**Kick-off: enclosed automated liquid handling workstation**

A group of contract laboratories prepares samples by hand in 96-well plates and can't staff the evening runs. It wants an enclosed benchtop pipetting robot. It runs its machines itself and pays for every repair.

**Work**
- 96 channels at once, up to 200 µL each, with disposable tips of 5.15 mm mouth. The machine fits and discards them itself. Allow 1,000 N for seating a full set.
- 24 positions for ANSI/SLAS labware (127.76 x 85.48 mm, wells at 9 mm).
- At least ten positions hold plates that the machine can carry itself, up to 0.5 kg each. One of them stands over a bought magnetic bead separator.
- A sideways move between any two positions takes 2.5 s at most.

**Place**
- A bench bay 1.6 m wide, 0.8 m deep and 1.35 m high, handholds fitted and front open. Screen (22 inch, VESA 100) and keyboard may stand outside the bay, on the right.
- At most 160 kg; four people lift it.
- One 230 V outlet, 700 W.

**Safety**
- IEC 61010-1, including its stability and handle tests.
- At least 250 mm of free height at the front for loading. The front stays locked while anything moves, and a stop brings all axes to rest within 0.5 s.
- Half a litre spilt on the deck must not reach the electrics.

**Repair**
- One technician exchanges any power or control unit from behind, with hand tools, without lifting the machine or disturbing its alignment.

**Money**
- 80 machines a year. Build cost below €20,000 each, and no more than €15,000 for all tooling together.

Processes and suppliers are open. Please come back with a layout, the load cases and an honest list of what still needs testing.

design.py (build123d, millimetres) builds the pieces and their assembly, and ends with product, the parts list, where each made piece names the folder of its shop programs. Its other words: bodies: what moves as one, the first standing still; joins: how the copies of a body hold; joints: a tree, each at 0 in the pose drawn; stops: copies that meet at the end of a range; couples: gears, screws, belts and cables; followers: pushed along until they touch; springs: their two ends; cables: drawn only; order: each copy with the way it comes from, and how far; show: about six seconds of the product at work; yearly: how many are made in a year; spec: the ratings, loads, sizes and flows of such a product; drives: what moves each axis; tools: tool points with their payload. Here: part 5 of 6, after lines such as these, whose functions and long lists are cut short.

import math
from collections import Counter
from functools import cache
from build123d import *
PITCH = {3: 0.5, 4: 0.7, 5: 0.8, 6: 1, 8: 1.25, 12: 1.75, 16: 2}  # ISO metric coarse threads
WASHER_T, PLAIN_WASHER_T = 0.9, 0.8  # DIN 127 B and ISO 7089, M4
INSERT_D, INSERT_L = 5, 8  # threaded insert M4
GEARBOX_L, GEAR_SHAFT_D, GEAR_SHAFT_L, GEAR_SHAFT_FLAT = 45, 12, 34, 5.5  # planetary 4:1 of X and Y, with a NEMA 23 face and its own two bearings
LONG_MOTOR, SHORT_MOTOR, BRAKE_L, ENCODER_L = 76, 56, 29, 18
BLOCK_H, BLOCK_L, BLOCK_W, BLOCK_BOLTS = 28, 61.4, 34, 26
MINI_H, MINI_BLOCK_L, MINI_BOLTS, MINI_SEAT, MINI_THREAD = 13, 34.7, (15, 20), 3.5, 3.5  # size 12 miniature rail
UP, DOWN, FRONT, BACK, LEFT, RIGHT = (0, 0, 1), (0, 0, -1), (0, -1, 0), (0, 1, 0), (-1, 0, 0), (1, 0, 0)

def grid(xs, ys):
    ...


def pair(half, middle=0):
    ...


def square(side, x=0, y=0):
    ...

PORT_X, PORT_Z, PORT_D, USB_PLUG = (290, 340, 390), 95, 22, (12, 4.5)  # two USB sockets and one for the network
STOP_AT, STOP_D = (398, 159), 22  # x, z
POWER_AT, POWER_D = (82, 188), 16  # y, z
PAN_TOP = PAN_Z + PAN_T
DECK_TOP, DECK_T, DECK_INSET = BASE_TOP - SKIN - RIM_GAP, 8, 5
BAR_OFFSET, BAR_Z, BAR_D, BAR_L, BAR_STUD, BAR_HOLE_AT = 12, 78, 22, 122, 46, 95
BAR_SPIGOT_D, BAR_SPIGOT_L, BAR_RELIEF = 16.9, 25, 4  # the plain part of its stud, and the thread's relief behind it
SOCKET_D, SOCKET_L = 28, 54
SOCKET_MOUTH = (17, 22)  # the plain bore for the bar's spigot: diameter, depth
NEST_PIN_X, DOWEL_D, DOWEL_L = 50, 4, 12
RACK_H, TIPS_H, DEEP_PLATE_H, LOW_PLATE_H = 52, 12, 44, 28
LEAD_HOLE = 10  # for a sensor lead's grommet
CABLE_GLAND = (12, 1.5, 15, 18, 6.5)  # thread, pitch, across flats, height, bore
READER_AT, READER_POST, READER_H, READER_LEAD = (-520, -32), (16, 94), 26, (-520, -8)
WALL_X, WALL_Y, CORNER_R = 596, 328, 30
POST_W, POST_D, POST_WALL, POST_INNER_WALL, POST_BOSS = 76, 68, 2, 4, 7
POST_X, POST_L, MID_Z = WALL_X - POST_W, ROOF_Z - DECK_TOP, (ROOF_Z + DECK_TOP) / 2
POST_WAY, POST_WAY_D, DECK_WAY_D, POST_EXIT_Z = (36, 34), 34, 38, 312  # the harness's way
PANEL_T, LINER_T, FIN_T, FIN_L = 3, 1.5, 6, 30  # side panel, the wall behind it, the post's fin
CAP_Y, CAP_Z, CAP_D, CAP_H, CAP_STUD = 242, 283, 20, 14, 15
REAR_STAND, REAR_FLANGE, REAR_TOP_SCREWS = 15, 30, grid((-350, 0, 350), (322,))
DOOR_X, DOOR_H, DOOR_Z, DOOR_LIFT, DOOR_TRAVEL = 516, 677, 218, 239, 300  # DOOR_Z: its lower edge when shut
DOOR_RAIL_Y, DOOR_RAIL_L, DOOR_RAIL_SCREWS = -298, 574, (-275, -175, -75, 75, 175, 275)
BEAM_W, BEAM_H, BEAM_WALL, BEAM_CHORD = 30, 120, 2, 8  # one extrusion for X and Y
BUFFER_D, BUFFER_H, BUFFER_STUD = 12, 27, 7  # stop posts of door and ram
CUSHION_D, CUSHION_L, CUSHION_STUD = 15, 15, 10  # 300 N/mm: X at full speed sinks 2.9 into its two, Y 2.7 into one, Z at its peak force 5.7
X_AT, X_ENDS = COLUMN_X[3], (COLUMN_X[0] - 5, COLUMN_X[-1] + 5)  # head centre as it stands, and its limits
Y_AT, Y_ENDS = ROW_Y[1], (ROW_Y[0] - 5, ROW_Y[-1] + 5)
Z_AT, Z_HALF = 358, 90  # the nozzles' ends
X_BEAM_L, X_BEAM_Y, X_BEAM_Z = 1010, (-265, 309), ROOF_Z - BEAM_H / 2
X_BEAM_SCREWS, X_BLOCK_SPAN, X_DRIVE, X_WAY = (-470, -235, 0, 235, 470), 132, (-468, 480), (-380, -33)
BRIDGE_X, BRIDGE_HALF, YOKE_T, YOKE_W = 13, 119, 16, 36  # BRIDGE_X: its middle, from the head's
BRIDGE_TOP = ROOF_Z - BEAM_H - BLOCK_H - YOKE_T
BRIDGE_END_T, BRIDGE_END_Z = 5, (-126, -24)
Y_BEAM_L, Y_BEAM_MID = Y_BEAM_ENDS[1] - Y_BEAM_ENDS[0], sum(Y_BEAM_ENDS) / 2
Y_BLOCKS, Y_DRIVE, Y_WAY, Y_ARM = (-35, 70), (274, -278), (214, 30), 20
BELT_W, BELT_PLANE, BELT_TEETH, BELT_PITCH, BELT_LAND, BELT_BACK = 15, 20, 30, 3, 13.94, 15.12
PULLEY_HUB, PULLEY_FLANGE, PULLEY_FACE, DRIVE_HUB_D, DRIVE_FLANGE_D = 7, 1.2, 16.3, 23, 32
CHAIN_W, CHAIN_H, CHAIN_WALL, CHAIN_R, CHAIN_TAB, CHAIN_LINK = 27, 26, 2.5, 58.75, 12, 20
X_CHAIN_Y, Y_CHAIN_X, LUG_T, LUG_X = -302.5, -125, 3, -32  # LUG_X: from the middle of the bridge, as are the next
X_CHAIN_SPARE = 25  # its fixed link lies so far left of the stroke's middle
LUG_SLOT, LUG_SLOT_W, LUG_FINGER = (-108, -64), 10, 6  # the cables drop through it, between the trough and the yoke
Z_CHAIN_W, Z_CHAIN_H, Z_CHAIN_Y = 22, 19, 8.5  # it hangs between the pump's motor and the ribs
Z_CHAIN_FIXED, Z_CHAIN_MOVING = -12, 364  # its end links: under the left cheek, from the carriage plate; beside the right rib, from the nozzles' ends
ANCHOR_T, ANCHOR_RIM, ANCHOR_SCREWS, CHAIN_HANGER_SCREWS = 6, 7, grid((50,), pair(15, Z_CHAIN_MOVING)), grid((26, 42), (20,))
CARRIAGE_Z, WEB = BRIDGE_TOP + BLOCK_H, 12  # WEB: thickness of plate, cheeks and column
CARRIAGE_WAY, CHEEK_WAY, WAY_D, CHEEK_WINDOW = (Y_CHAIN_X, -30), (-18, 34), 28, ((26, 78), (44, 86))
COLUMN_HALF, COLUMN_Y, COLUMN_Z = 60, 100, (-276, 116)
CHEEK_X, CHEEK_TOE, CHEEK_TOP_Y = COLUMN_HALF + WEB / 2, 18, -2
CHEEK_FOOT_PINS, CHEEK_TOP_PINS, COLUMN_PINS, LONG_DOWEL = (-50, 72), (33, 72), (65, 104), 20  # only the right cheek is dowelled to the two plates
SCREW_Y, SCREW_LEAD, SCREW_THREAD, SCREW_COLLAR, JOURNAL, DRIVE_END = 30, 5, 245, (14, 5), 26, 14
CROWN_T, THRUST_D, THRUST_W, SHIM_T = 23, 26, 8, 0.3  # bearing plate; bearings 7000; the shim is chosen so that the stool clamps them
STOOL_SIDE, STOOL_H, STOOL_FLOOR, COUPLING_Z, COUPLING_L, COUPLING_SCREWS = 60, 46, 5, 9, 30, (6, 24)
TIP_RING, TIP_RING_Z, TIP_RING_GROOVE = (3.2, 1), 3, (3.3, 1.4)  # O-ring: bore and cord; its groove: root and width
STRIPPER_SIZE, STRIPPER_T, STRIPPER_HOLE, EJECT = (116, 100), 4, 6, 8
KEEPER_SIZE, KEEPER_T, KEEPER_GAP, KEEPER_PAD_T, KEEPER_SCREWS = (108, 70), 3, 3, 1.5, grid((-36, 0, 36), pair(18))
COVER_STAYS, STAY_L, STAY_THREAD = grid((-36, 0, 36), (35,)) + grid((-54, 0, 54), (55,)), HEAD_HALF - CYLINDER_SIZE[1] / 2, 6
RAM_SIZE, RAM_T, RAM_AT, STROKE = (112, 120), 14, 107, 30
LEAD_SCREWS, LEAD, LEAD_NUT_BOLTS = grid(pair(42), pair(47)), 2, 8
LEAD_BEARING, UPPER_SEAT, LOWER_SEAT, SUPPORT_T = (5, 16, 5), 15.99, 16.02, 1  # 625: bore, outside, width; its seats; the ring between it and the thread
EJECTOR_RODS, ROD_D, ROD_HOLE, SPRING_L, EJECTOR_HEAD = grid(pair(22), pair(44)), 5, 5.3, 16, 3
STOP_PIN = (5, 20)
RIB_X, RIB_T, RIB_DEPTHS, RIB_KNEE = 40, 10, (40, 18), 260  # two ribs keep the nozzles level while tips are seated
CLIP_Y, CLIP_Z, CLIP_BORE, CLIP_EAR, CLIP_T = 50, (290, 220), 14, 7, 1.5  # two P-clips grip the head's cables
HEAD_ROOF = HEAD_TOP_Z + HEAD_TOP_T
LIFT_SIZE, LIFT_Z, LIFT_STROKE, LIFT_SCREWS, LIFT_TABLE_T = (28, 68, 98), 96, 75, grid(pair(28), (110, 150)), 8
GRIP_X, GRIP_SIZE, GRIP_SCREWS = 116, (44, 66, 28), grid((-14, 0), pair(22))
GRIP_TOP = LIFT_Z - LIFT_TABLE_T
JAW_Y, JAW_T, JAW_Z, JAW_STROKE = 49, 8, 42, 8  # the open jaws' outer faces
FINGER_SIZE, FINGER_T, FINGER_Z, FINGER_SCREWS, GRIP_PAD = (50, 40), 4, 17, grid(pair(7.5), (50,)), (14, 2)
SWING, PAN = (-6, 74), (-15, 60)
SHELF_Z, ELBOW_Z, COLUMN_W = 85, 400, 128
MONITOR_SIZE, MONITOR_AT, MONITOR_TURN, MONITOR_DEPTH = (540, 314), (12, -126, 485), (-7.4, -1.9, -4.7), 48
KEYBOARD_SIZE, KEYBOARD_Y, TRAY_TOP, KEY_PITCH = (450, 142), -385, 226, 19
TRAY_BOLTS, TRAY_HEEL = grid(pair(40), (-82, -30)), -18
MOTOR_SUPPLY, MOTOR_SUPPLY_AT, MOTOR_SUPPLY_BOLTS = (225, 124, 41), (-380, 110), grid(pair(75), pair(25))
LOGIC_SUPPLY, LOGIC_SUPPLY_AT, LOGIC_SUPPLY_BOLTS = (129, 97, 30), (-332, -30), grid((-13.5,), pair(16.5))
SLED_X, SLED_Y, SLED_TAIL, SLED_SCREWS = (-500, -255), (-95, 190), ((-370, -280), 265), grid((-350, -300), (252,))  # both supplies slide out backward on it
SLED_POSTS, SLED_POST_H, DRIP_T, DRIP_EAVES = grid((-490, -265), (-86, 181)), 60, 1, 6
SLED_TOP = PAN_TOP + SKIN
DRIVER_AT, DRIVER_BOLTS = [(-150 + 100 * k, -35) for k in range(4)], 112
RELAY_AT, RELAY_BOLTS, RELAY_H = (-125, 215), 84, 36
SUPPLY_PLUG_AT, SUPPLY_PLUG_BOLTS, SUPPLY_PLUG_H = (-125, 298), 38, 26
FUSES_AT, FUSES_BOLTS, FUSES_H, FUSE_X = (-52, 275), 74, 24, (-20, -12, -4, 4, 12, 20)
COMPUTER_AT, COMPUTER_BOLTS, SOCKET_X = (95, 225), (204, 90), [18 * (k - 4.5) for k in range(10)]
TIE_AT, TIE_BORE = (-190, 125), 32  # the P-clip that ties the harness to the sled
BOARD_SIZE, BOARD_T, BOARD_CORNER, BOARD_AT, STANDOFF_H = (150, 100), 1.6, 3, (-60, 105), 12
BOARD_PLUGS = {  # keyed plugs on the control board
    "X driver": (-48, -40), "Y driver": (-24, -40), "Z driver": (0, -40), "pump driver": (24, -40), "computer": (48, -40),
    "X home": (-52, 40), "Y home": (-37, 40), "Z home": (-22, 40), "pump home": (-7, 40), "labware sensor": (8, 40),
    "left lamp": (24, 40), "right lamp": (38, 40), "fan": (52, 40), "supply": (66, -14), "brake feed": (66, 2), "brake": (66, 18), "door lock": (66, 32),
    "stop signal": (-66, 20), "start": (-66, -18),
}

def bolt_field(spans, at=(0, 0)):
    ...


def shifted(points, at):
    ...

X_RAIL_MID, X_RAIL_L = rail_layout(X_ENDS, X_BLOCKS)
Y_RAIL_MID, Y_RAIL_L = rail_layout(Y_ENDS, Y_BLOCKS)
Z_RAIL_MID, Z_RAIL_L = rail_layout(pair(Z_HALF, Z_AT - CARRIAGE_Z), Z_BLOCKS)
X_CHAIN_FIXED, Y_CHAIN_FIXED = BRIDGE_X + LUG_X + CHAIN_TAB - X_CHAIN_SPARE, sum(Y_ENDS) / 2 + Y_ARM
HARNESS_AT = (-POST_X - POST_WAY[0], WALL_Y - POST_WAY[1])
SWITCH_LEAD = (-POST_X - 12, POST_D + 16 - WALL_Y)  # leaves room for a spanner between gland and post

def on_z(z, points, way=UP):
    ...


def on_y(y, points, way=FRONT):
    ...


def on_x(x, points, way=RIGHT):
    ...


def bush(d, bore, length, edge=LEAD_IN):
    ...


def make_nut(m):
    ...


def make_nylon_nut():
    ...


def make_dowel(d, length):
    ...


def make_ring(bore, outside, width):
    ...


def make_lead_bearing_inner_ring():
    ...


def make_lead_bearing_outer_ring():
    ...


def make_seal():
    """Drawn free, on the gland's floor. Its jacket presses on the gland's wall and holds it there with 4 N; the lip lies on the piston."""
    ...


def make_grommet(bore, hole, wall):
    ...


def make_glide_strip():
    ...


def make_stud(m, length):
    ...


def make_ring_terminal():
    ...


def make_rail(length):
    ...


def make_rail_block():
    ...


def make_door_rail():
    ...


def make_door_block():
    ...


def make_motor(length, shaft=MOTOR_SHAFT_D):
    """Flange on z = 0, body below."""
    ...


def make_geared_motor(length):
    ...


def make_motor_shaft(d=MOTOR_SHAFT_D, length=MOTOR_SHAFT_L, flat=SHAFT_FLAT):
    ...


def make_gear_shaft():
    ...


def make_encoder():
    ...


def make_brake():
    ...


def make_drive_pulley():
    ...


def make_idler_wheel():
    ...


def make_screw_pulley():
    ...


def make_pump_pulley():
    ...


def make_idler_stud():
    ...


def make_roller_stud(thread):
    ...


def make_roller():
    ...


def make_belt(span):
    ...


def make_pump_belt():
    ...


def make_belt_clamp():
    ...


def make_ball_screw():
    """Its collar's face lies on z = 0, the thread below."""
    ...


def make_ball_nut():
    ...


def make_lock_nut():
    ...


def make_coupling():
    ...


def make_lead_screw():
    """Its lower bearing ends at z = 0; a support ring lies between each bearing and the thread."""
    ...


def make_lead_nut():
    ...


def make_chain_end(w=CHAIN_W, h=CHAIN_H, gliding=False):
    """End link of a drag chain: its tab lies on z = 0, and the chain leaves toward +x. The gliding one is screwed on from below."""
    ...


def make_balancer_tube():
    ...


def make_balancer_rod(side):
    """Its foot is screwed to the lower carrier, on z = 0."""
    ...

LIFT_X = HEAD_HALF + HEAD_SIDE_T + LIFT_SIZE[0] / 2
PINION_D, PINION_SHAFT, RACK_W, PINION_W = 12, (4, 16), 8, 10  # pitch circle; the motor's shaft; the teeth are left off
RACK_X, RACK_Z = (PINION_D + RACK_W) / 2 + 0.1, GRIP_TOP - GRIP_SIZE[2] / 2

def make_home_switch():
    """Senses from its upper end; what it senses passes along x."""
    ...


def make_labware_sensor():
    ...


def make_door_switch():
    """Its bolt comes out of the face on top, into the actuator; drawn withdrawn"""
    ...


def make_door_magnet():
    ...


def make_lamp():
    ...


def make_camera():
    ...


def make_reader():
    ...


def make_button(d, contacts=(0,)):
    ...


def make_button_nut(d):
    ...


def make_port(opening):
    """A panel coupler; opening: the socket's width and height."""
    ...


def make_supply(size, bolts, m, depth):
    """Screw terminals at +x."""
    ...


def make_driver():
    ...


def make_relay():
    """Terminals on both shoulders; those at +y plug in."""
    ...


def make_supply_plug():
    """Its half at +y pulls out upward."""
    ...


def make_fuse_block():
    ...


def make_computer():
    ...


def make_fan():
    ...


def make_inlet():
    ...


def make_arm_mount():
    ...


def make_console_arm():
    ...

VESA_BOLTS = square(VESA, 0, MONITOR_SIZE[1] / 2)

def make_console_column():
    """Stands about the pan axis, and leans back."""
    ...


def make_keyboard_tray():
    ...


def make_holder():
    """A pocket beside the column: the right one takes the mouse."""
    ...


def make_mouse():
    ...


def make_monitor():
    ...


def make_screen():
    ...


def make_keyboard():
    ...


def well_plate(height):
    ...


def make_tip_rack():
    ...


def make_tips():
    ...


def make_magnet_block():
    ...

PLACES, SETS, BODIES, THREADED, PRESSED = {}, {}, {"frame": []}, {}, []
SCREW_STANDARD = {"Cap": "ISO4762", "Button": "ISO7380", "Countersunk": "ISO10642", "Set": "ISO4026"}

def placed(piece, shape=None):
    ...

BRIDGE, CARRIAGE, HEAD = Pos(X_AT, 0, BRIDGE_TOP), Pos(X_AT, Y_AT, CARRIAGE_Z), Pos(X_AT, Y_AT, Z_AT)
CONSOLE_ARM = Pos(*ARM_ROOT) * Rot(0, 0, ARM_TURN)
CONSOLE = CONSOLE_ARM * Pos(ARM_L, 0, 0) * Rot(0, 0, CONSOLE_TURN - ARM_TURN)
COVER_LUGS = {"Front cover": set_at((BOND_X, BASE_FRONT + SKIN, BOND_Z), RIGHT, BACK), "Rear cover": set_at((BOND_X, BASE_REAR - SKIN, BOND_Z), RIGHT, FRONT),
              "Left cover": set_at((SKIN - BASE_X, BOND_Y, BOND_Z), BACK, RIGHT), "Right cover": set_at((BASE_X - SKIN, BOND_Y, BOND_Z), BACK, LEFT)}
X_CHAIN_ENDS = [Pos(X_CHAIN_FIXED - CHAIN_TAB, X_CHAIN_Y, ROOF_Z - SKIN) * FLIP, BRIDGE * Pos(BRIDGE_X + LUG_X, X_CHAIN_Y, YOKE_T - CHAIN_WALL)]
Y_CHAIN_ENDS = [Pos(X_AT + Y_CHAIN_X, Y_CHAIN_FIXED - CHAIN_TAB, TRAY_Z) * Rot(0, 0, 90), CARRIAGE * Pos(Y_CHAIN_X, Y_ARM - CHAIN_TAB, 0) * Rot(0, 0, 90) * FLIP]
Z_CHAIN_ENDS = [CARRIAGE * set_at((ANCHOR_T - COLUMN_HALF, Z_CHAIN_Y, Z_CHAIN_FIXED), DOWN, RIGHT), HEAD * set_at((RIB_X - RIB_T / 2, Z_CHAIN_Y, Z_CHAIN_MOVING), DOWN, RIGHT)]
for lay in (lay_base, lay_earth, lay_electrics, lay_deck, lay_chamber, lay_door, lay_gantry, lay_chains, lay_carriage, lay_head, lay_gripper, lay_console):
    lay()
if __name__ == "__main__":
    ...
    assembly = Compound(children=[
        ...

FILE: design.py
        *placed("Glide strip", make_glide_strip()),  # Glide strip
        *placed("Lead shim", bush(LEAD_BEARING[1] - 0.2, 13, SHIM_T, 0.05)),  # Lead shim
        *placed("Support ring", bush(8, LEAD_BEARING[0] + 0.05, SUPPORT_T, 0.1)),  # Support ring
        *placed("Keeper spacer", bush(6, 3.2, KEEPER_GAP, 0.2)),  # Keeper spacer
        *placed("Nylon nut", make_nylon_nut()),  # Nylon nut
        *placed("Fuse block", make_fuse_block()),  # Fuse block
        *placed("Supply plug", make_supply_plug()),  # Supply plug
        *placed("Rail block", make_rail_block()),  # Rail block
        *placed("Door rail", make_door_rail()),  # Door rail
        *placed("Door block", make_door_block()),  # Door block
        *placed("Drive pulley", make_drive_pulley()),  # Drive pulley
        *placed("Idler wheel", make_idler_wheel()),  # Idler wheel
        *placed("Idler stud", make_idler_stud()),  # Idler stud
        *placed("Screw pulley", make_screw_pulley()),  # Screw pulley
        *placed("Pump pulley", make_pump_pulley()),  # Pump pulley
        *placed("Roller", make_roller()),  # Roller
        *placed("Pump belt", make_pump_belt()),  # Pump belt
        *placed("Belt clamp", make_belt_clamp()),  # Belt clamp
        *placed("Ball screw", make_ball_screw()),  # Ball screw
        *placed("Ball nut", make_ball_nut()),  # Ball nut
        *placed("Lock nut", make_lock_nut()),  # Lock nut
        *placed("Coupling", make_coupling()),  # Coupling
        *placed("Lead screw", make_lead_screw()),  # Lead screw
        *placed("Lead nut", make_lead_nut()),  # Lead nut
        *placed("Balancer tube", make_balancer_tube()),  # Balancer tube
        *placed("Home switch", make_home_switch()),  # Home switch
        *placed("Labware sensor", make_labware_sensor()),  # Labware sensor
        *placed("Door switch", make_door_switch()),  # Door switch
        *placed("Door magnet", make_door_magnet()),  # Door magnet
        *placed("Lamp", make_lamp()),  # Lamp
        *placed("Camera", make_camera()),  # Camera
        *placed("Computer", make_computer()),  # Computer
        *placed("Fan", make_fan()),  # Fan
        *placed("Arm mount", make_arm_mount()),  # Arm mount
        *placed("Console arm", make_console_arm()),  # Console arm
        *placed("Console column", make_console_column()),  # Console column
        *placed("Keyboard tray", make_keyboard_tray()),  # Keyboard tray
        *placed("Holder", make_holder()),  # Holder
        *placed("Mouse", make_mouse()),  # Mouse
        *placed("Keyboard", make_keyboard()),  # Keyboard
        *placed("Monitor", make_monitor()),  # Monitor
        *placed("Screen", make_screen()),  # Screen
        *placed("Tip rack", make_tip_rack()),  # Tip rack
        *placed("Tips", make_tips()),  # Tips
        *placed("Magnet block", make_magnet_block()),  # Magnet block
        *placed("X rail", make_rail(X_RAIL_L)),  # X rail
        *placed("Y rail", make_rail(Y_RAIL_L)),  # Y rail
        *placed("Z rail", make_rail(Z_RAIL_L)),  # Z rail
        *placed("X belt", make_belt(abs(X_DRIVE[1] - X_DRIVE[0]))),  # X belt
        *placed("Y belt", make_belt(abs(Y_DRIVE[1] - Y_DRIVE[0]))),  # Y belt
        *placed("Deck grommet", make_grommet(POST_WAY_D - 2, DECK_WAY_D, DECK_T)),  # Deck grommet
        *placed("Small grommet", make_grommet(6, LEAD_HOLE, DECK_T)),  # Small grommet
        *placed("Lamp stud", make_stud(3, 16)),  # Lamp stud
        *placed("Magnet stud", make_stud(3, 10)),  # Magnet stud
        *placed("Earth stud", make_stud(4, 8)),  # Earth stud
        *placed("Case stud", make_stud(4, 12)),  # Case stud
        *placed("Hold-down stud", make_stud(4, 8)),  # Hold-down stud
        *placed("Roller stud", make_roller_stud(7)),  # Roller stud
        *placed("Tension roller", make_roller()),  # Tension roller
        *placed("Tension stud", make_roller_stud(13)),  # Tension stud
        *placed("Shim", bush(THRUST_D - 0.1, 21, SHIM_T, 0.05)),  # Shim
        *placed("Washer", bush(9, 4.3, PLAIN_WASHER_T, 0.1)),  # Washer
        *placed("USB socket", make_port(USB_PLUG)),  # USB socket
        *placed("USB socket nut", make_button_nut(PORT_D)),  # USB socket nut
        *placed("Network socket", make_port((12, 9))),  # Network socket
        *placed("Network socket nut", make_button_nut(PORT_D)),  # Network socket nut
        *placed("Earth lug", make_ring_terminal()),  # Earth lug
        *placed("Lock washer", bush(7.6, 4.1, WASHER_T, 0.1)),  # Lock washer
        *placed("Chain end", make_chain_end()),  # Chain end
        *placed("Gliding chain end", make_chain_end(gliding=True)),  # Gliding chain end
        *placed("Z chain end", make_chain_end(Z_CHAIN_W, Z_CHAIN_H)),  # Z chain end
        *placed("X motor", make_geared_motor(LONG_MOTOR)),  # X motor
        *placed("X motor shaft", make_gear_shaft()),  # X motor shaft
        *placed("X motor encoder", make_encoder()),  # X motor encoder
        *placed("Y motor", make_geared_motor(SHORT_MOTOR)),  # Y motor
        *placed("Y motor shaft", make_gear_shaft()),  # Y motor shaft
        *placed("Y motor encoder", make_encoder()),  # Y motor encoder
        *placed("Short motor", make_motor(SHORT_MOTOR)),  # Short motor
        *placed("Short motor shaft", make_motor_shaft()),  # Short motor shaft
        *placed("Short motor encoder", make_encoder()),  # Short motor encoder
        *placed("Z motor", make_motor(LONG_MOTOR)),  # Z motor
        *placed("Z motor shaft", make_motor_shaft()),  # Z motor shaft
        *placed("Z motor brake", make_brake()),  # Z motor brake
        *placed("Z motor encoder", make_encoder()),  # Z motor encoder
        *placed("Thrust bearing outer ring", make_ring(15.1, THRUST_D, THRUST_W)),  # Thrust bearing outer ring
        *placed("Thrust bearing inner ring", make_ring(10, 15, THRUST_W)),  # Thrust bearing inner ring
        *placed("Lead bearing outer ring", make_lead_bearing_outer_ring()),  # Lead bearing outer ring
        *placed("Lead bearing inner ring", make_lead_bearing_inner_ring()),  # Lead bearing inner ring
        *placed("Piston seal", make_seal()),  # Piston seal
        *placed("Left balancer rod", make_balancer_rod(-1)),  # Left balancer rod
        *placed("Right balancer rod", make_balancer_rod(1)),  # Right balancer rod
        *placed("Barcode reader", make_reader()),  # Barcode reader
        *placed("Stop button", make_button(STOP_D, pair(3))),  # Stop button
        *placed("Stop button nut", make_button_nut(STOP_D)),  # Stop button nut
        *placed("Power button", make_button(POWER_D)),  # Power button
        *placed("Power button nut", make_button_nut(POWER_D)),  # Power button nut
        *placed("Motor supply", make_supply(MOTOR_SUPPLY, MOTOR_SUPPLY_BOLTS, 4, 5)),  # Motor supply
        *placed("Logic supply", make_supply(LOGIC_SUPPLY, LOGIC_SUPPLY_BOLTS, 3, 4)),  # Logic supply
        *placed("Stepper driver", make_driver()),  # Stepper driver
        *placed("Safety relay", make_relay()),  # Safety relay
        *placed("Mains inlet", make_inlet()),  # Mains inlet
        *placed("Deep-well plate", well_plate(DEEP_PLATE_H)),  # Deep-well plate
        *placed("Low plate", well_plate(LOW_PLATE_H)),  # Low plate
        *placed("Dowel", make_dowel(DOWEL_D, DOWEL_L)),  # Dowel
        *placed("Long dowel", make_dowel(DOWEL_D, LONG_DOWEL)),  # Long dowel
        *placed("Stop pin", make_dowel(*STOP_PIN)),  # Stop pin
        *placed("Foot nut", make_nut(12)),  # Foot nut
        *placed("Nut M3", make_nut(3)),  # Nut M3
        *placed("Nut M4", make_nut(4)),  # Nut M4
        *placed("Nut M5", make_nut(5)),  # Nut M5
        *placed("Button screw M3x5"),  # Button screw M3x5
        *placed("Button screw M3x6"),  # Button screw M3x6
        *placed("Button screw M3x10"),  # Button screw M3x10
        *placed("Button screw M4x6"),  # Button screw M4x6
        *placed("Button screw M4x8"),  # Button screw M4x8
        *placed("Button screw M4x10"),  # Button screw M4x10
        *placed("Button screw M4x12"),  # Button screw M4x12
        *placed("Button screw M4x35"),  # Button screw M4x35
        *placed("Button screw M5x10"),  # Button screw M5x10
        *placed("Button screw M5x12"),  # Button screw M5x12
        *placed("Cap screw M3x8"),  # Cap screw M3x8
        *placed("Cap screw M3x10"),  # Cap screw M3x10
        *placed("Cap screw M3x12"),  # Cap screw M3x12
        *placed("Cap screw M3x18"),  # Cap screw M3x18
        *placed("Cap screw M3x25"),  # Cap screw M3x25
        *placed("Cap screw M4x10"),  # Cap screw M4x10
        *placed("Cap screw M4x12"),  # Cap screw M4x12
        *placed("Cap screw M4x14"),  # Cap screw M4x14
        *placed("Cap screw M4x16"),  # Cap screw M4x16
        *placed("Cap screw M4x20"),  # Cap screw M4x20
        *placed("Cap screw M4x30"),  # Cap screw M4x30
        *placed("Cap screw M4x40"),  # Cap screw M4x40
        *placed("Cap screw M4x65"),  # Cap screw M4x65
        *placed("Cap screw M5x18"),  # Cap screw M5x18
        *placed("Cap screw M5x25"),  # Cap screw M5x25
        *placed("Cap screw M5x30"),  # Cap screw M5x30
        *placed("Cap screw M5x35"),  # Cap screw M5x35
        *placed("Cap screw M8x18"),  # Cap screw M8x18
        *placed("Countersunk screw M3x8"),  # Countersunk screw M3x8
        *placed("Countersunk screw M3x10"),  # Countersunk screw M3x10
        *placed("Countersunk screw M3x12"),  # Countersunk screw M3x12
        *placed("Countersunk screw M3x16"),  # Countersunk screw M3x16
        *placed("Countersunk screw M4x6"),  # Countersunk screw M4x6
        *placed("Countersunk screw M4x12"),  # Countersunk screw M4x12
        *placed("Countersunk screw M4x16"),  # Countersunk screw M4x16
        *placed("Countersunk screw M4x20"),  # Countersunk screw M4x20
        *placed("Countersunk screw M4x35"),  # Countersunk screw M4x35
        *placed("Countersunk screw M5x12"),  # Countersunk screw M5x12
        *placed("Countersunk screw M5x16"),  # Countersunk screw M5x16
        *placed("Countersunk screw M5x20"),  # Countersunk screw M5x20
        *placed("Countersunk screw M5x35"),  # Countersunk screw M5x35
        *placed("Countersunk screw M6x20"),  # Countersunk screw M6x20
        *placed("Set screw M4x4"),  # Set screw M4x4
        *placed("Set screw M4x6"),  # Set screw M4x6
    ])


# ================================================================ materials and finishes
STEEL, STAINLESS, FREE_STAINLESS = "mild steel S235", "stainless steel 304", "stainless steel 303"
SHEET, PLATE, EXTRUSION = "aluminium 5052-H32", "aluminium 6061-T6", "aluminium 6063-T6"
WHITE, BLACK, GREY, AMBER = "#f1f1f3 paint", "#0c0c0b paint", "#55585c paint", "#5e5610 clear"
ANODISED, BLACK_PLASTIC, WHITE_PLASTIC = "#1a1a1a anodised", "#141414 plastic", "#f4f4f0 plastic"
MADE = [
    (STEEL, GREY, ["Leg", "Sole plate", "Rear sole plate", "Deck seat", "Long tube", "Cross tube", "Side tube", "Console pad", "Bar socket", "Pan hanger"]),
    (SHEET, WHITE, ["Front cover", "Rear cover", "Left cover", "Right cover", "Hood shell", "Hood end"]),
    (SHEET, BLACK, ["Side wall", "Header", "Door frame", "Chain tray", "Head cover"]),
    (SHEET, GREY, ["Rear panel"]),
    (SHEET, "aluminium", ["Floor pan", "Runner", "Control sled", "Supply sled", "Drip shield"]),
    ("aluminium 6061-T4", WHITE, ["Handle"]),
    (EXTRUSION, BLACK, ["Front post", "Switch post", "Rear post"]),
    (EXTRUSION, ANODISED, ["X drive beam", "X beam", "Y drive beam", "Y beam"]),
    (PLATE, ANODISED, ["Deck", "Roof", "Tip nest", "Raised nest", "Reader post", "Stop block", "Rear stop", "Striker", "Door carrier", "Handle spacer",
                                         "Front yoke", "Rear yoke", "Bridge end", "Motor bracket", "Idler slide", "Belt arm", "Carriage plate", "Cheek", "Chain hanger", "Z column",
                                         "Bearing plate", "Motor stool", "Z slide", "Rib", "Chain anchor", "Nut bracket", "Head base", "Head top", "Head side"]),
    (PLATE, "aluminium", ["Ram plate", "Keeper plate", "Finger", "Nest leg"]),
    ("acrylic", AMBER, ["Side panel", "Door pane"]),
    ("acetal (POM)", BLACK_PLASTIC, ["Cylinder block", "Plate nest", "High nest"]),
    ("foam", "grey rubber", ["Keeper pad"]),
    (STAINLESS, "stainless steel", ["Apron", "Bar collar", "Chain lug", "Stripper plate", "Ejector spring"]),
    (FREE_STAINLESS, "stainless steel", ["Panel cap", "Ejector rod", "Ejector cap"]),
    ("stainless steel 1.4057 QT800", "stainless steel", ["Carrying bar"]),  # heat-treated: yields at 600 MPa or more
    ("stainless steel 316", "stainless steel", ["Nozzle", "Piston"]),
    ("FR4", "green plastic", ["Control board"]),
]


def thread(male, m, spots, depth, pitch=None):
    """Threads that start at these spots and run against their z."""
    return [{"male": male, "d": m, "pitch": pitch or PITCH[m], "from": xyz(s), "to": xyz(s * Pos(0, 0, -depth))} for s in spots]


def xyz(spot):
    return [round(v, 2) for v in (spot.position if isinstance(spot, Location) else spot)]


def stud(m, top, length, pitch=None):
    return thread(True, m, on_z(top, [(0, 0)]), length, pitch)


def socket(m, top, length, pitch=None):
    return thread(False, m, on_z(top, [(0, 0)]), length, pitch)


def bought(name, material, finish, grams, threads=(), **more):
    return {"bought": name, "material": material, "finish": finish, "grams": grams, **({"threads": threads} if threads else {}), **more}


def hub_thread(hub_d, bore):
    return thread(False, 4, on_y(hub_d / 2, [(0, PULLEY_HUB / 2)], BACK), (hub_d - bore) / 2)


def motor_unit(piece, name, grams, shaft=16):
    return {piece: bought(name, "steel", "#1c1c1e paint", grams), f"{piece} shaft": bought(name, "steel", "steel", shaft), f"{piece} encoder": bought(name, "plastic", BLACK_PLASTIC, 50)}


Z_MOTOR = "closed-loop stepper motor NEMA 23, 1.9 N m, 4 A, 1000-line encoder, 12 V spring brake 1 N m"
BALL_SCREW, LEAD_SCREW = "ball screw 12x5, 285 long, with collar and flanged nut", "lead screw Tr8x2, 100 long, machined ends, with anti-backlash nut"
IDLER, ROLLER = "idler pulley HTD 3M, 30 teeth, on two ball bearings with M5 stud", "belt roller 16x11 on two ball bearings with M4x7 stud"
TENSION_ROLLER = "belt roller 16x11 on two ball bearings with M4x13 stud"
BALANCER, CONSOLE_UNIT = "spiral sash balancer 35 N with friction brake", "workstation arm with torque hinges, column and VESA 100 plate"
THRUST, MONITOR_UNIT = "angular contact ball bearing 7000, 10x26x8", "monitor 22 inch, 12 V 25 W"
STOP_BUTTON, POWER_BUTTON = "latching stop button 22 mm, two opening contacts, 24 V", "push button 16 mm, 24 V"
GEARED = "closed-loop stepper motor NEMA 23, {}, 1000-line encoder, with planetary gearbox 4:1, 10 arcmin, shaft 12x34 for 450 N across"
LIFT = "guided electric actuator, stroke 75, 40 N, self-locking screw, built-in driver 24 V 1 A, RS-485"
GRIPPER = "parallel servo gripper with motor, rack and pinion, 2 x 8 stroke, 20 N, keeps its grip without power, built-in driver 24 V 1 A, RS-485"
USB, NETWORK = "USB panel coupler for a hole of 22", "RJ45 panel coupler for a hole of 22"
BOUGHT = {
    "Foot": bought("levelling foot M12, 50 mm plate", "steel", "stainless steel", 190, stud(12, 68, 48)),
    "Foot nut": {"bought": "ISO4035 M12"}, "Nut M3": {"bought": "ISO4032 M3"}, "Nut M4": {"bought": "ISO4032 M4"}, "Nut M5": {"bought": "ISO4032 M5"},
    "Clinch nut": {"bought": "CLINCH M4"}, "Dowel": {"bought": f"ISO2338 {DOWEL_D}x{DOWEL_L}"}, "Stop pin": {"bought": "ISO2338 {}x{}".format(*STOP_PIN)},
    "Standoff": {"bought": f"STANDOFF M3x{STANDOFF_H}"}, "Case stud": {"bought": "STUD M4x12"}, "Hold-down stud": {"bought": "STUD M4x8"}, "Insert": {"bought": f"INSERT M4x{INSERT_L}"},
    "Panel standoff": bought("hexagon standoff M4x15, male and female", "brass", "nickel", 5, stud(4, 0, 6) + socket(4, REAR_STAND, 8)),
    "Shield standoff": bought("hexagon standoff M4x60, female", "aluminium", "aluminium", 6, socket(4, SLED_POST_H, 8) + thread(False, 4, on_z(0, [(0, 0)], DOWN), 8)),
    "Cover stay": bought("hexagon standoff M3x24, male and female", "aluminium", "aluminium", 2, stud(3, 0, STAY_THREAD) + socket(3, STAY_L, 6)),
    "Long dowel": {"bought": f"ISO2338 {DOWEL_D}x{LONG_DOWEL}"}, "Keeper spacer": bought("spacer 3.2x6x3", "aluminium", "aluminium", 0.2),
    "Cushion": bought("polyurethane buffer 15x15, 300 N/mm, on a steel plate with M5 stud", "TPU", "#202020 plastic", 6, stud(5, 0, CUSHION_STUD)),
    "Deck seal": bought("self-adhesive closed-cell EPDM foam strip 6x3, 3.3 m, corners bonded", "foam", "black rubber", 9),
    "Rim strip": bought("self-adhesive closed-cell EPDM foam strip 6x3, 444 long", "foam", "black rubber", 1.2),
    "Lift body": bought(LIFT, "aluminium", ANODISED, 380), "Lift table": bought(LIFT, "aluminium", ANODISED, 140),
    "Gripper body": bought(GRIPPER, "aluminium", ANODISED, 230, thread(False, 4, on_z(GRIP_TOP, GRIP_SCREWS), 7)),
    "Gripper pinion": bought(GRIPPER, "steel", "steel", 9.5),
    "Gripper jaw": bought(GRIPPER, "aluminium", ANODISED, 60, thread(False, 4, on_y(JAW_Y, FINGER_SCREWS, BACK), JAW_T)),
    "Grip pad": bought("self-adhesive silicone pad 50x14x2", "silicone", "#c8321e rubber", 1.6),
    **{piece: bought(name, "brass", "nickel", 25, stud(PORT_D, 0, 16, 1)) for piece, name in (("USB socket", USB), ("Network socket", NETWORK))},
    **{f"{piece} nut": bought(name, "brass", "nickel", 4, socket(PORT_D, 3, 3, 1)) for piece, name in (("USB socket", USB), ("Network socket", NETWORK))},
    "Receiver": bought("USB receiver of keyboard and mouse, 5 V", "plastic", BLACK_PLASTIC, 2),
    "Buffer": bought("steel stop post 12x27 in a polyurethane sleeve, with M4 stud", "steel", "#202020 plastic", 13, stud(4, 0, BUFFER_STUD)),
    "Deck grommet": bought("rubber grommet 32x38x8", "rubber", "black rubber", 9), "Small grommet": bought("rubber grommet 6x10x8", "rubber", "black rubber", 0.7),
    "Cable gland": bought("cable gland M12x1.5 with sealing ring, for cables of 3 to 6.5", "PA6", BLACK_PLASTIC, 4, stud(CABLE_GLAND[0], 0, DECK_T, CABLE_GLAND[1])),
    "Blanking plug": bought("rubber blanking plug for a hole of 34 in a wall of 2", "rubber", "black rubber", 8),
    "Cable clip": bought(f"nylon P-clip {CLIP_BORE}, for M4", "PA6", BLACK_PLASTIC, 1.5), "Harness clip": bought(f"nylon P-clip {TIE_BORE}, for M4", "PA6", BLACK_PLASTIC, 3),
    "Glide strip": bought("self-adhesive glide strip 20x1.5 of polyamide with solid lubricant, 790 long", "PA6", BLACK_PLASTIC, 27),
    "Cord grip": bought("split strain relief bush for a hole of 20 and two cables of 5", "PA6", BLACK_PLASTIC, 4),
    "Washer": {"bought": "ISO7089 M4"}, "Nylon nut": {"bought": "ISO10511 M4"}, "Earth stud": {"bought": "STUD M4x8", "finish": WHITE},
    "Shim": bought("shim ring 21x26, 0.1 to 0.6 thick to suit", "steel", "steel", 0.4),
    "Lead shim": bought("shim ring 13x16, 0.1 to 0.6 thick to suit", "steel", "steel", 0.2), "Support ring": bought("hardened support ring 5x8x1", "steel", "steel", 0.2),
    "Cable bush": bought("nylon snap bush 32x34 for walls to 2.4", "PA6", BLACK_PLASTIC, 1),
    "Lamp stud": {"bought": "STUD M3x16"}, "Magnet stud": {"bought": "STUD M3x10"},
    "Earth lug": bought("crimp ring terminal M4", "copper", "tin", 1), "Lock washer": bought("spring lock washer M4, DIN 127 B", "steel", "zinc steel", 0.2),
    **{f"{axis} rail": bought(f"profile rail size 15, {length:.0f} long", "steel", "steel", round(1.45 * length)) for axis, length in (("X", X_RAIL_L), ("Y", Y_RAIL_L), ("Z", Z_RAIL_L))},
    "Rail block": bought("ball guide block size 15 with wipers", "steel", "steel", 180, thread(False, 4, on_z(BLOCK_H, square(BLOCK_BOLTS)), 5)),
    "Door rail": bought(f"miniature profile rail size 12, {DOOR_RAIL_L} long", "steel", "stainless steel", 370),
    "Door block": bought("miniature ball guide block size 12", "steel", "stainless steel", 34, thread(False, 3, on_z(MINI_H, bolt_field(MINI_BOLTS)), MINI_THREAD)),
    **motor_unit("X motor", GEARED.format("1.9 N m, 4 A"), 1600, 48), **motor_unit("Y motor", GEARED.format("1.2 N m, 3 A"), 1240, 48),
    **motor_unit("Short motor", "closed-loop stepper motor NEMA 23, 1.2 N m, 3 A, 1000-line encoder", 720),
    **motor_unit("Z motor", Z_MOTOR, 1080), "Z motor brake": bought(Z_MOTOR, "steel", "#1c1c1e paint", 350),
    "Drive pulley": bought("timing pulley HTD 3M, 30 teeth, 15 wide, bore 12", "aluminium", "aluminium", 31, hub_thread(DRIVE_HUB_D, GEAR_SHAFT_D)),
    "Screw pulley": bought("timing pulley GT2, 40 teeth, 10 wide, bore 8", "aluminium", "aluminium", 18, hub_thread(16, 8)),
    "Pump pulley": bought("timing pulley GT2, 20 teeth, 10 wide, bore 8", "aluminium", "aluminium", 6, hub_thread(16, 8)),
    "Idler wheel": bought(IDLER, "aluminium", "aluminium", 30), "Idler stud": bought(IDLER, "steel", "steel", 7, stud(5, 0, 9)),
    "Roller": bought(ROLLER, "aluminium", "aluminium", 6), "Roller stud": bought(ROLLER, "steel", "steel", 5, stud(4, 0, 7)),
    "Tension roller": bought(TENSION_ROLLER, "aluminium", "aluminium", 6), "Tension stud": bought(TENSION_ROLLER, "steel", "steel", 5.6, stud(4, 0, 13)),
    "X belt": bought("open timing belt HTD 3M, 15 wide, cut to 1986", "rubber", "black rubber", 60),
    "Y belt": bought("open timing belt HTD 3M, 15 wide, cut to 1194", "rubber", "black rubber", 36),
    "Pump belt": bought("timing belt GT2, 568 long, 10 wide", "rubber", "black rubber", 6),
    "Belt clamp": bought("toothed belt clamp plate HTD 3M, 15 wide", "aluminium", "aluminium", 12),
    "Ball screw": bought(BALL_SCREW, "steel", "steel", 225, stud(10, JOURNAL, JOURNAL - 2 * THRUST_W, 1)), "Ball nut": bought(BALL_SCREW, "steel", "steel", 140),
    "Lock nut": bought("self-locking bearing nut M10x1", "steel", "blackened steel", 7, socket(10, 8, 8, 1)),
    "Coupling": bought("bellows coupling 20x30, bores 8", "aluminium", "aluminium", 18, thread(False, 4, on_y(-10, grid((0,), COUPLING_SCREWS)), 6)),
    "Lead screw": bought(LEAD_SCREW, "steel", "stainless steel", 34), "Lead nut": bought(LEAD_SCREW, "brass", "brass", 15),
    "Thrust bearing outer ring": bought(THRUST, "steel", "steel", 14), "Thrust bearing inner ring": bought(THRUST, "steel", "steel", 5),
    "Lead bearing outer ring": {"bought": "BEARING 625"}, "Lead bearing inner ring": {"bought": "BEARING 625"},
    "Piston seal": bought("lip seal for a rod of 3 and a gland of 5.5x2.4, 5.9 across when free, 1 N of drag", "rubber FKM", "black rubber", 0.07),
    "Tip ring": {"bought": "ORING {}x{}".format(*TIP_RING), "material": "rubber FKM"},  # 60 Shore A
    "Chain end": bought("end bracket for drag chain 21x22, with teeth for cable ties", "PA6", BLACK_PLASTIC, 8),
    "Gliding chain end": bought("end bracket for drag chain 21x22, countersunk", "PA6", BLACK_PLASTIC, 8),
    "Z chain end": bought("end bracket for drag chain 14x17, with teeth for cable ties", "PA6", BLACK_PLASTIC, 5),
    "Balancer tube": bought(BALANCER, "steel", BLACK_PLASTIC, 160, socket(5, 0, 10)),
    "Left balancer rod": bought(BALANCER, "steel", "steel", 75), "Right balancer rod": bought(BALANCER, "steel", "steel", 75),
    "Home switch": bought("inductive home switch, 12 V, flush, senses aluminium 4 mm from its end", "plastic", "#e0a010 plastic", 4),
    "Labware sensor": bought("optical labware sensor with its beam at 30 degrees, 12 V, to 300 mm", "plastic", BLACK_PLASTIC, 10),
    "Door switch": bought("coded safety switch with guard lock, 24 V, two contacts, solenoid bolt 12 V 3.6 W", "plastic", "#d8d8d4 plastic", 110),
    "Door magnet": bought("coded actuator with bolt eye, on a foot", "aluminium", BLACK_PLASTIC, 45),
    "Lamp": bought("LED light bar 12 V 5 W", "aluminium", WHITE_PLASTIC, 110),
    "Camera": bought("USB dome camera on a stem, 5 V 1 W", "plastic", "#d8d8d4 plastic", 190, socket(5, 0, 10)),
    "Barcode reader": bought("fixed barcode reader, USB, 5 V 1.5 W", "plastic", WHITE_PLASTIC, 60),
    "Stop button": bought(STOP_BUTTON, "steel", "stainless steel", 30, stud(STOP_D, 0, 16, 1)), "Stop button nut": bought(STOP_BUTTON, "brass", "nickel", 4, socket(STOP_D, 3, 3, 1)),
    "Power button": bought(POWER_BUTTON, "steel", "stainless steel", 16, stud(POWER_D, 0, 16, 1)), "Power button nut": bought(POWER_BUTTON, "brass", "nickel", 3, socket(POWER_D, 3, 3, 1)),
    "Motor supply": bought("enclosed power supply 230 V to 24 V 600 W", "aluminium", "aluminium", 1100, thread(False, 4, on_z(0, MOTOR_SUPPLY_BOLTS, DOWN), 5)),
    "Logic supply": bought("enclosed power supply 230 V to 12 V 100 W", "aluminium", "aluminium", 340, thread(False, 3, on_z(0, LOGIC_SUPPLY_BOLTS, DOWN), 4)),
    "Stepper driver": bought("closed-loop stepper driver 24 V 6 A, with a separate 24 V logic and encoder supply", "aluminium", "#1c1c1e paint", 280),
    "Safety relay": bought("two-channel safety relay 24 V with monitored start and plug-in terminals: one instant contact; a second contact and a 25 A contactor delayed 0.3 s", "plastic", "#e6c018 plastic", 260),
    "Supply plug": bought("plug-in terminal block, four ways, 32 A, with flange", "PA6", "#3c8a4a plastic", 45),
    "Fuse block": bought("fuse block 32 V, six separate ways, blade fuses 4 x 7.5 A and 2 x 3 A", "plastic", BLACK_PLASTIC, 80),
    "Computer": bought("fanless computer 12 V 40 W, with RS-232 and RS-485", "aluminium", "#2a2c30 paint", 1400),
    "Fan": bought("fan 80x25, 12 V 2 W", "plastic", BLACK_PLASTIC, 75),
    "Mains inlet": bought("mains inlet IEC 60320 C14 with filter, switch, 6.3 A fuse and insulating boot", "plastic", BLACK_PLASTIC, 70),
    "Arm mount": bought(CONSOLE_UNIT, "aluminium", BLACK, 420), "Console arm": bought(CONSOLE_UNIT, "aluminium", BLACK, 2400),
    "Console column": bought(CONSOLE_UNIT, "aluminium", "#232323 paint", 2600, thread(False, 5, on_z(TRAY_TOP, TRAY_BOLTS, DOWN), 16)),
    "Keyboard tray": bought("keyboard tray on a die-cast carrier, with mouse shelf", "aluminium", BLACK, 2200),
    "Holder": bought("self-adhesive mouse pocket", "plastic", BLACK_PLASTIC, 140),
    "Monitor": bought(MONITOR_UNIT, "plastic", BLACK_PLASTIC, 2700, thread(False, 4, on_y(MONITOR_DEPTH, VESA_BOLTS, BACK), 8)),
    "Screen": bought(MONITOR_UNIT, "plastic", "#ecebf2 plastic", 650),
    "Keyboard": bought("wireless keyboard, 104 keys", "plastic", BLACK_PLASTIC, 620), "Mouse": bought("wireless mouse", "plastic", BLACK_PLASTIC, 90),
    "Magnet block": bought("magnetic bead separator, 96 ring magnets", "aluminium", "aluminium", 420),
    "Tip rack": bought("tip rack, SLAS footprint", "PP", "#0f8f78 plastic", 90, prop=True), "Tips": bought("96 pipette tips of 200 uL in their wafer", "PP", WHITE_PLASTIC, 45, prop=True),
    "Deep-well plate": bought("deep-well plate, 96 x 2.2 mL", "PP", WHITE_PLASTIC, 110, prop=True), "Low plate": bought("deep-well plate, 96 x 1.2 mL", "PP", WHITE_PLASTIC, 80, prop=True),
    **{piece: {"bought": f"{SCREW_STANDARD[kind]} M{m}x{length}"} for piece, (kind, m, length) in THREADED.items()},
}
PIECES = {name: {"folder": name.lower().replace(" ", "_"), "material": material, "finish": finish} for material, finish, names in MADE for name in names}
PIECES["Carrying bar"]["threads"] = stud(16, -BAR_SPIGOT_L - BAR_RELIEF, BAR_STUD - BAR_SPIGOT_L - BAR_RELIEF)
PIECES["Bar socket"]["threads"] = socket(16, SOCKET_L - SOCKET_MOUTH[1], SOCKET_L - SOCKET_MOUTH[1])
PIECES["Panel cap"]["threads"] = stud(5, -PANEL_T - 2, CAP_STUD - PANEL_T - 2)
PIECES["Deck"]["threads"] = thread(False, CABLE_GLAND[0], on_z(DECK_T, [READER_LEAD, SWITCH_LEAD]), DECK_T, CABLE_GLAND[1])
for name in ("Front post", "Switch post", "Rear post"):
    PIECES[name]["threads"] = thread(False, 5, on_x(POST_W - PANEL_T - LINER_T, grid((WALL_Y - CAP_Y,), (-CAP_Z, 0, CAP_Z))), FIN_T)


# ================================================================ joins
def copies(*tags):
    return [name for tag in tags for name, _ in SETS[tag]]


def first(tag):
    return SETS[tag][0][0]


def joined(tag, others, how):
    """Joins each copy to the nearest of the others."""
    hosts = [entry for other in others for entry in SETS[other]]
    return [[name, min(hosts, key=lambda host: (host[1].position - spot.position).length)[0], how] for name, spot in SETS[tag]]

JOINS = [
    *joined("Leg", ["Sole plate", "Rear sole plate"], "weld"), *joined("Leg", ["Long tube"], "weld"), *joined("Leg", ["Side tube"], "weld"), *joined("Bar socket", ["Leg"], "weld"),
    *[[a, b, "weld"] for a in copies("Cross tube") for b in copies("Long tube")], *joined("Console pad", ["Side tube"], "weld"),
    *joined("Hood end", ["Hood shell"], "weld"), *joined("hood nuts", ["Hood shell"], "press"), *joined("pan nuts", ["Floor pan"], "press"),
    *joined("Pan hanger", ["Long tube"], "weld"), *joined("runner nuts", ["Runner"], "press"), *joined("Hold-down stud", ["Runner"], "press"),
    *joined("Case stud", ["Control sled"], "press"), *joined("Standoff", ["Control sled"], "press"), *joined("Glide strip", ["Header"], "glue"),
    *[[first(f"{cover} stud"), first(cover), "press"] for cover in COVER_LUGS], *joined("Cord grip", ["Right cover"], "snap"),
    *joined("long tube seats", ["Long tube"], "weld"), *joined("cross tube seats", ["Cross tube"], "weld"), *PRESSED,
    *joined("Deck seal", ["Deck"], "glue"), *joined("Rim strip", ["Deck"], "glue"), *joined("Keeper pad", ["Keeper plate"], "glue"), *joined("Grip pad", ["Finger"], "glue"),
    *joined("Door pane", ["Door frame"], "glue"),  # elastic foam tape all over the frame; its thickness is left off
    *joined("Tip ring", ["Nozzle"], "snap"), ["Receiver-1", "USB socket-1", "press"],
    *joined("post bushes", ["Rear post"], "snap"), *joined("X bushes", ["X drive beam"], "snap"), *joined("Y bushes", ["Y beam"], "snap"),
    *joined("Deck grommet", ["Deck"], "snap"), *joined("Blanking plug", ["Rear post"], "snap"),
    *joined("head grommet", ["Head top"], "snap"), *joined("Lamp stud", ["Side wall"], "press"), *joined("Magnet stud", ["Door frame"], "press"),
    *[[name, "Console column-1", "glue"] for name in copies("Holder")],
    *joined("Apron", ["Deck"], "glue"), *joined("nest pins", ["Deck"], "press"), *joined("cylinder pins", ["Head base"], "press"), *joined("Magnet block", ["Raised nest"], "glue"),
    *joined("Nozzle", ["Cylinder block"], "press"), *joined("Insert", ["Cylinder block"], "press"), *joined("Stop pin", ["Head base"], "press"),
    *joined("Tip rack", ["Tip nest"], "rests"), *joined("Tips", ["Tip rack"], "rests"), *joined("Deep-well plate", ["Plate nest"], "rests"),
    *joined("Low plate", ["Raised nest", "High nest"], "rests"), ["Keyboard-1", "Keyboard tray-1", "rests"], ["Mouse-1", "Holder-1", "rests"],
]
# Each lead screw stands between two shoulders: the upper bearing's in the head's top takes the push, the lower one's in its base the pull.
# The shim under the lower bearing is chosen for 0.03 of preload.
JOINS += [[ring, "Head top-1", "press"] for ring in copies("upper bearings")[::2]]
JOINS += [[ring, screw, "press"] for tag in ("lower bearings", "upper bearings") for ring, screw in zip(copies(tag)[1::2], copies("Lead screw"))]


# ================================================================ joints and drives
def slide(name, on, moves, at, axis, travel, **more):
    return {"name": name, "type": "slide", "on": on, "moves": moves, "at": xyz(at), "axis": list(axis), "range": list(travel), **more}


def hinge(name, on, at, axis, **more):
    return {"name": name, "type": "hinge", "on": on, "moves": name, "at": xyz(at), "axis": list(axis), **more}


def spot_of(tag, k=0):
    return SETS[tag][k][1]


X_RANGE, Y_RANGE, Z_RANGE = [x - X_AT for x in X_ENDS], [y - Y_AT for y in Y_ENDS], pair(Z_HALF)
PLUNGER_RANGE, DOOR_RANGE = (-STROKE / 2 - EJECT, STROKE / 2), (-DOOR_LIFT, DOOR_TRAVEL - DOOR_LIFT)
BELT_TURN, PINION_TURN = 360 / (BELT_TEETH * BELT_PITCH), 360 / (math.pi * PINION_D)  # degrees of a pulley, and of the gripper's pinion, for each mm
JOINTS = [
    slide("X", "frame", "bridge", spot_of("X blocks"), RIGHT, X_RANGE),
    slide("Y", "bridge", "carriage", spot_of("Y blocks", 2), BACK, Y_RANGE),
    slide("Z", "carriage", "head", spot_of("Z blocks"), UP, Z_RANGE),
    slide("plunger", "head", "plunger", HEAD * Pos(0, 0, RAM_AT), UP, PLUNGER_RANGE),
    slide("ejector", "head", "ejector", spot_of("Ejector rod"), UP, (-EJECT, 0)),
    slide("gripper lift", "head", "gripper", HEAD * Pos(LIFT_X, 0, LIFT_Z), UP, (-LIFT_STROKE, 0)),
    slide("grip", "gripper", "front jaw", HEAD * Pos(GRIP_X - RACK_X, 0, RACK_Z), BACK, (0, JAW_STROKE)),
    slide("rear jaw", "gripper", "rear jaw", HEAD * Pos(GRIP_X + RACK_X, 0, RACK_Z), FRONT, (0, JAW_STROKE)),
    hinge("gripper pinion", "gripper", HEAD * Pos(GRIP_X, 0, RACK_Z), UP),
    slide("door", "frame", "door", spot_of("Door block"), UP, DOOR_RANGE, holds_by=["Balancer tube-1", "Left balancer rod-1"]),
    hinge("X rotor", "frame", spot_of("X motor"), BACK), hinge("X idler", "frame", spot_of("X idler"), BACK),
    hinge("Y rotor", "bridge", spot_of("Y motor"), RIGHT), hinge("Y idler", "bridge", spot_of("Y idler"), RIGHT),
    hinge("Z rotor", "carriage", spot_of("Ball screw"), UP), hinge("pump rotor", "head", spot_of("pump motor"), UP),
    *[hinge(f"lead screw {k + 1}", "head", spot_of("Lead screw", k), UP) for k in range(4)],
    *[hinge(f"roller {k + 1}", "head", spot_of("rollers", 2 * k), UP) for k in range(3)],
    hinge("console arm", "frame", CONSOLE_ARM * Pos(0, 0, SHELF_Z), UP, range=list(SWING), holds_by=["Arm mount-1", "Console arm-1"]),
    hinge("console", "console arm", CONSOLE * Pos(0, 0, ELBOW_Z), UP, range=list(PAN), holds_by=["Console arm-1", "Console column-1"]),
]


def stops(joint, travel, *pairs):
    return [{"joint": joint, "at": at, "between": list(between)} for at, between in zip(travel, pairs)]


STOPS = [
    *stops("X", X_RANGE, *[(first("X arm"), cushion) for cushion in copies("X cushions")]),
    *stops("X", X_RANGE, *[("Rear yoke-1", cushion) for cushion in copies("rear cushions")]),
    *stops("Y", Y_RANGE, *[(first("Y arm"), cushion) for cushion in copies("Y cushions")[::-1]]),
    *stops("Z", Z_RANGE, *[("Striker-1", cushion) for cushion in copies("Z cushions")]),
    *stops("gripper lift", (-LIFT_STROKE, 0), *[("Lift table-1", "Lift body-1")] * 2),
    *stops("grip", (0, JAW_STROKE), *[("Gripper jaw-2", "Gripper body-1")] * 2), *stops("rear jaw", (0, JAW_STROKE), *[("Gripper jaw-1", "Gripper body-1")] * 2),
    *stops("door", DOOR_RANGE, *zip(copies("Door block"), copies("door buffers"))),
    *stops("plunger", PLUNGER_RANGE, ("Ram plate-1", "Stop pin-1"), ("Ram plate-1", first("pump buffer"))),
    *stops("ejector", (-EJECT, 0), ("Ejector cap-1", "Head base-1"), ("Stripper plate-1", "Cylinder block-1")),
    *stops("console arm", SWING, *[("Console arm-1", "Arm mount-1")] * 2), *stops("console", PAN, *[("Console column-1", "Console arm-1")] * 2),
]
COUPLES = [
    {"follows": "X rotor", "drive": "X", "ratio": -BELT_TURN, "between": [first("X pulley"), first("X clamp")], "belt": "X belt-1"},
    {"follows": "Y rotor", "drive": "Y", "ratio": -BELT_TURN, "between": [first("Y pulley"), first("Y clamp")], "belt": "Y belt-1"},
    *[{"follows": f"{axis} idler", "drive": f"{axis} rotor", "between": [copies(f"{axis} idler")[1], first(f"{axis} pulley")], "belt": f"{axis} belt-1"} for axis in "XY"],
    {"follows": "Z rotor", "drive": "Z", "ratio": -360 / SCREW_LEAD, "between": ["Ball screw-1", "Ball nut-1"], "unit": True},
    {"follows": "gripper pinion", "drive": "grip", "ratio": -PINION_TURN, "between": ["Gripper pinion-1", "Gripper jaw-2"], "unit": True},
    {"follows": "rear jaw", "drive": "gripper pinion", "ratio": -1 / PINION_TURN, "between": ["Gripper jaw-1", "Gripper pinion-1"], "unit": True},
    *[{"follows": f"lead screw {k}", "drive": "plunger", "ratio": -360 / LEAD, "between": [f"Lead screw-{k}", f"Lead nut-{k}"], "unit": True} for k in range(1, 5)],
    {"follows": "pump rotor", "drive": "lead screw 1", "between": ["Pump pulley-1", "Screw pulley-1"], "belt": "Pump belt-1"},
    *[{"follows": f"roller {k}", "drive": "pump rotor", "between": [roller, "Pump pulley-1"], "belt": "Pump belt-1", "crossed": True}
      for k, roller in enumerate(copies("rollers")[1::2], 1)],
]
DRIVES = [  # N and mm/s; the forces hold at low speed, as when tips are seated, and take 80% of a motor's holding torque at most; X and Y are limited by their drivers' current
    {"joint": "X", "by": copies("X motor")[:2], "rated": 100, "peak": 150, "speed": 400},
    {"joint": "Y", "by": copies("Y motor")[:2], "rated": 60, "peak": 95, "speed": 300},
    {"joint": "Z", "by": copies("Z motor")[:2], "rated": 1000, "peak": 1700, "speed": 80, "brake": True},
    {"joint": "plunger", "by": copies("pump motor")[:2], "rated": 600, "peak": 900, "speed": 15},
    {"joint": "gripper lift", "by": copies("lift"), "rated": 40, "peak": 60, "speed": 100},
    {"joint": "grip", "by": ["Gripper body-1", "Gripper pinion-1"], "rated": 20, "peak": 30, "speed": 30},
]
SPRINGS = [{"copy": name, "from": ["head", xyz(spot)], "to": ["ejector", xyz(spot * Pos(0, 0, SPRING_L))]} for name, spot in SETS["Ejector spring"]]


# ================================================================ cables
def lead(d, finish, points):
    """A cable through corners (body, point), each rounded to three diameters."""
    through = []
    for k, (body, point) in enumerate(points):
        point = Vector(point)
        before, after = point - Vector(points[max(k - 1, 0)][1]), Vector(points[min(k + 1, len(points) - 1)][1]) - point
        if before.length and after.length and before.get_angle(after) > 3:
            cut = min(3.2 * d * math.tan(math.radians(before.get_angle(after) / 2)), before.length / (1 if k == 1 else 2) - 0.2, after.length / (1 if k == len(points) - 2 else 2) - 0.2)
            stations = [(point - before.normalized() * cut, before), (point + after.normalized() * cut, after)]
        else:
            stations = [(point, after if after.length else before)]
        through += [[body, xyz(p), xyz(way.normalized())] for p, way in stations]
    return {"d": d, "finish": finish, "through": through}


def on(body, *points, frame=Location()):
    return [(body, (frame * Pos(p)).position) for p in points]


def lane(trunk, across, u, v):
    """One cable's way in a bundle: u along across at the start, v square to it, both carried round the corners."""
    ways = [(b[1] - a[1]).normalized() for a, b in zip(trunk, trunk[1:])]
    offset = Vector(across) * u + ways[0].cross(Vector(across)) * v
    points = [(trunk[0][0], trunk[0][1] + offset)]
    for (body, corner), a, b in zip(trunk[1:], ways, ways[1:] + ways[-1:]):
        slip = offset.dot(b) / (1 + a.dot(b))
        points.append((body, corner + offset - a * slip))
        offset -= (a + b) * slip
    return points


def chain_loop(ends, bodies, reach, h=CHAIN_H):
    """Centre line of a drag chain from its fixed to its moving end; the bend lies at reach from the fixed one."""
    fixed, moving = [end * Pos(CHAIN_TAB + CHAIN_LINK, 0, h / 2) for end in ends]
    r = Plane(fixed).to_local_coords(moving.position).Z / 2
    arc = [(fixed * Pos(reach + r * math.sin(a), 0, r * (1 - math.cos(a)))).position for a in [math.radians(k) for k in range(0, 181, 30)]]
    return [(bodies[0], fixed.position)] + [(bodies[k > 3], p) for k, p in enumerate(arc)] + [(bodies[1], moving.position)]


def plug(name):
    x, y = shifted([BOARD_PLUGS[name]], BOARD_AT)[0]
    return Vector(x, y, PAN_TOP + STANDOFF_H + BOARD_T)


def driver_plug(k, y):
    return Vector(DRIVER_AT[k][0] - 29, DRIVER_AT[k][1] + y, SLED_TOP + 44)


def terminal(size, at, k):
    return Vector(at[0] + size[0] / 2 - 9, at[1] + 9.5 * k, SLED_TOP + 18)


def relay_terminal(x, side):
    return Vector(RELAY_AT[0] + x, RELAY_AT[1] + 28 * side, SLED_TOP + RELAY_H)


def fuse_terminal(x, side):
    return Vector(FUSES_AT[0] + x, FUSES_AT[1] + 22 * side, SLED_TOP + FUSES_H)


def supply_way(k, side, aside=0):
    """The plug's ways: 24 V, its return, 12 V, its return. The supplies come to side 1."""
    return Vector(SUPPLY_PLUG_AT[0] + 10 * (k - 1.5) + aside, SUPPLY_PLUG_AT[1] + 7 * side, SLED_TOP + SUPPLY_PLUG_H)


def lug_lead(lug, reach=40):
    """Out of a ring terminal's barrel."""
    return on("frame", (16.5, 0, 2.2), (reach, 0, 2.2), frame=lug)


def computer_socket(k, z, aside=0):
    """A socket in the computer's rear, and the way up from it."""
    at = Vector(COMPUTER_AT[0] + SOCKET_X[k] + aside, COMPUTER_AT[1] + 62, SLED_TOP + 22)
    return on("frame", at, at + (0, 30, 0), (at.X, at.Y + 30, z))


def rise(point, z):
    return on("frame", point, (point.X, point.Y, z))


def jumper(d, finish, a, b, z):
    return lead(d, finish, rise(a, z) + rise(b, z)[::-1])


def from_supply(point, z=None):
    """Up from a supply's terminal, and out from under the drip shield."""
    return rise(point, z or EAVES_Z) + on("frame", (SLED_X[1] + 2 * DRIP_EAVES, point.Y, z or EAVES_Z))


def feed(d, finish, point, k):
    """From a supply, under the rear long tube, to a way of the control sled's plug."""
    z = EAVES_Z + 3 - 4 * k
    return lead(d, finish, from_supply(point, z) + on("frame", (SLED_X[1] + 2 * DRIP_EAVES, REAR_AISLE, z), (-215, REAR_AISLE + 14, z + 32)) + rise(supply_way(k, 1), z + 32)[::-1])


X_LOOP = chain_loop(X_CHAIN_ENDS, ("frame", "bridge"), (X_ENDS[1] + X_AT) / 2 + X_CHAIN_SPARE + 5)
Y_LOOP = chain_loop(Y_CHAIN_ENDS, ("bridge", "carriage"), (Y_ENDS[1] + Y_AT - sum(Y_ENDS)) / 2 + 5)
Z_LOOP = chain_loop(Z_CHAIN_ENDS, ("carriage", "head"), CARRIAGE_Z + Z_CHAIN_FIXED - Z_AT - Z_CHAIN_MOVING + Z_HALF / 2 + 3, Z_CHAIN_H)
TRUNK_Z, CORD_Z, EAVES_Z, DUCK_Z = 146, 121, 95, 98  # DUCK_Z: under the long tubes
AISLE, REAR_AISLE, TIE_Z = 42, 254, SLED_TOP + TIE_BORE / 2 + CLIP_T  # y of the ways across: between drivers and board, and behind the rear long tube
LOFT_Z, LOFT_Y, WAY_Z, GAP_Z, GAP_X = 872, -188, X_BEAM_Z - X_WAY[1], BRIDGE_TOP + BRIDGE_END_Z[1] / 2, X_AT - 14
EXIT_Z, Y_WAY_AT, Y_RUN_Z = MID_Z + POST_EXIT_Z, (Y_BEAM_MID - Y_WAY[0], BRIDGE_TOP - BEAM_H / 2 + Y_WAY[1]), Y_LOOP[0][1].Z
RISER = on("frame", (TIE_AT[0], 100, TIE_Z), (TIE_AT[0], 160, TIE_Z), (TIE_AT[0], 240, DUCK_Z), (TIE_AT[0], HARNESS_AT[1], DUCK_Z), (-270, HARNESS_AT[1], TRUNK_Z),
           (*HARNESS_AT, TRUNK_Z), (*HARNESS_AT, EXIT_Z), (HARNESS_AT[0], 200, EXIT_Z))
LOFT = on("frame", (HARNESS_AT[0], 100, LOFT_Z - 5), (HARNESS_AT[0], LOFT_Y, LOFT_Z), (-435, LOFT_Y, LOFT_Z), (X_WAY[0], LOFT_Y, WAY_Z), (X_WAY[0], X_CHAIN_Y, WAY_Z), (X_CHAIN_FIXED - 123, X_CHAIN_Y, WAY_Z),
          (X_CHAIN_FIXED - 23, X_CHAIN_Y, X_LOOP[0][1].Z - 2)) + X_LOOP + on("bridge", X_LOOP[-1][1] + (4 - CHAIN_LINK, 0, 1.5))
SLOT_Y, DROP_Z = X_BEAM_Y[0] - (YOKE_W + LUG_SLOT_W) / 2 - 0.5, (X_LOOP[-1][1].Z + 18, GAP_Z - 7)
CROSSING = on("bridge", (X_AT - 60, SLOT_Y, GAP_Z), (GAP_X, SLOT_Y, GAP_Z), (GAP_X, Y_WAY_AT[0], GAP_Z), (X_AT - 66, *Y_WAY_AT), (X_AT + Y_CHAIN_X, *Y_WAY_AT),
              (X_AT + Y_CHAIN_X, Y_WAY_AT[0], Y_RUN_Z), (X_AT + Y_CHAIN_X, -110, Y_RUN_Z))
CLIMB = on("bridge", (X_AT + Y_CHAIN_X, -40, Y_RUN_Z)) + Y_LOOP + on("carriage", (*CARRIAGE_WAY, -CHAIN_H / 2), (*CARRIAGE_WAY, CHEEK_WAY[1]), (-CHEEK_X - 8, *CHEEK_WAY), frame=CARRIAGE)
Z_FIXED_X, Z_MOVING_X, U_TURN_Z = ANCHOR_T + Z_CHAIN_H / 2 - COLUMN_HALF, RIB_X + (Z_CHAIN_H - RIB_T) / 2, 406
CLIP_X, LEAD_Z = RIB_X + RIB_T / 2 + CLIP_BORE / 2 + CLIP_T, HEAD_ROOF + 15
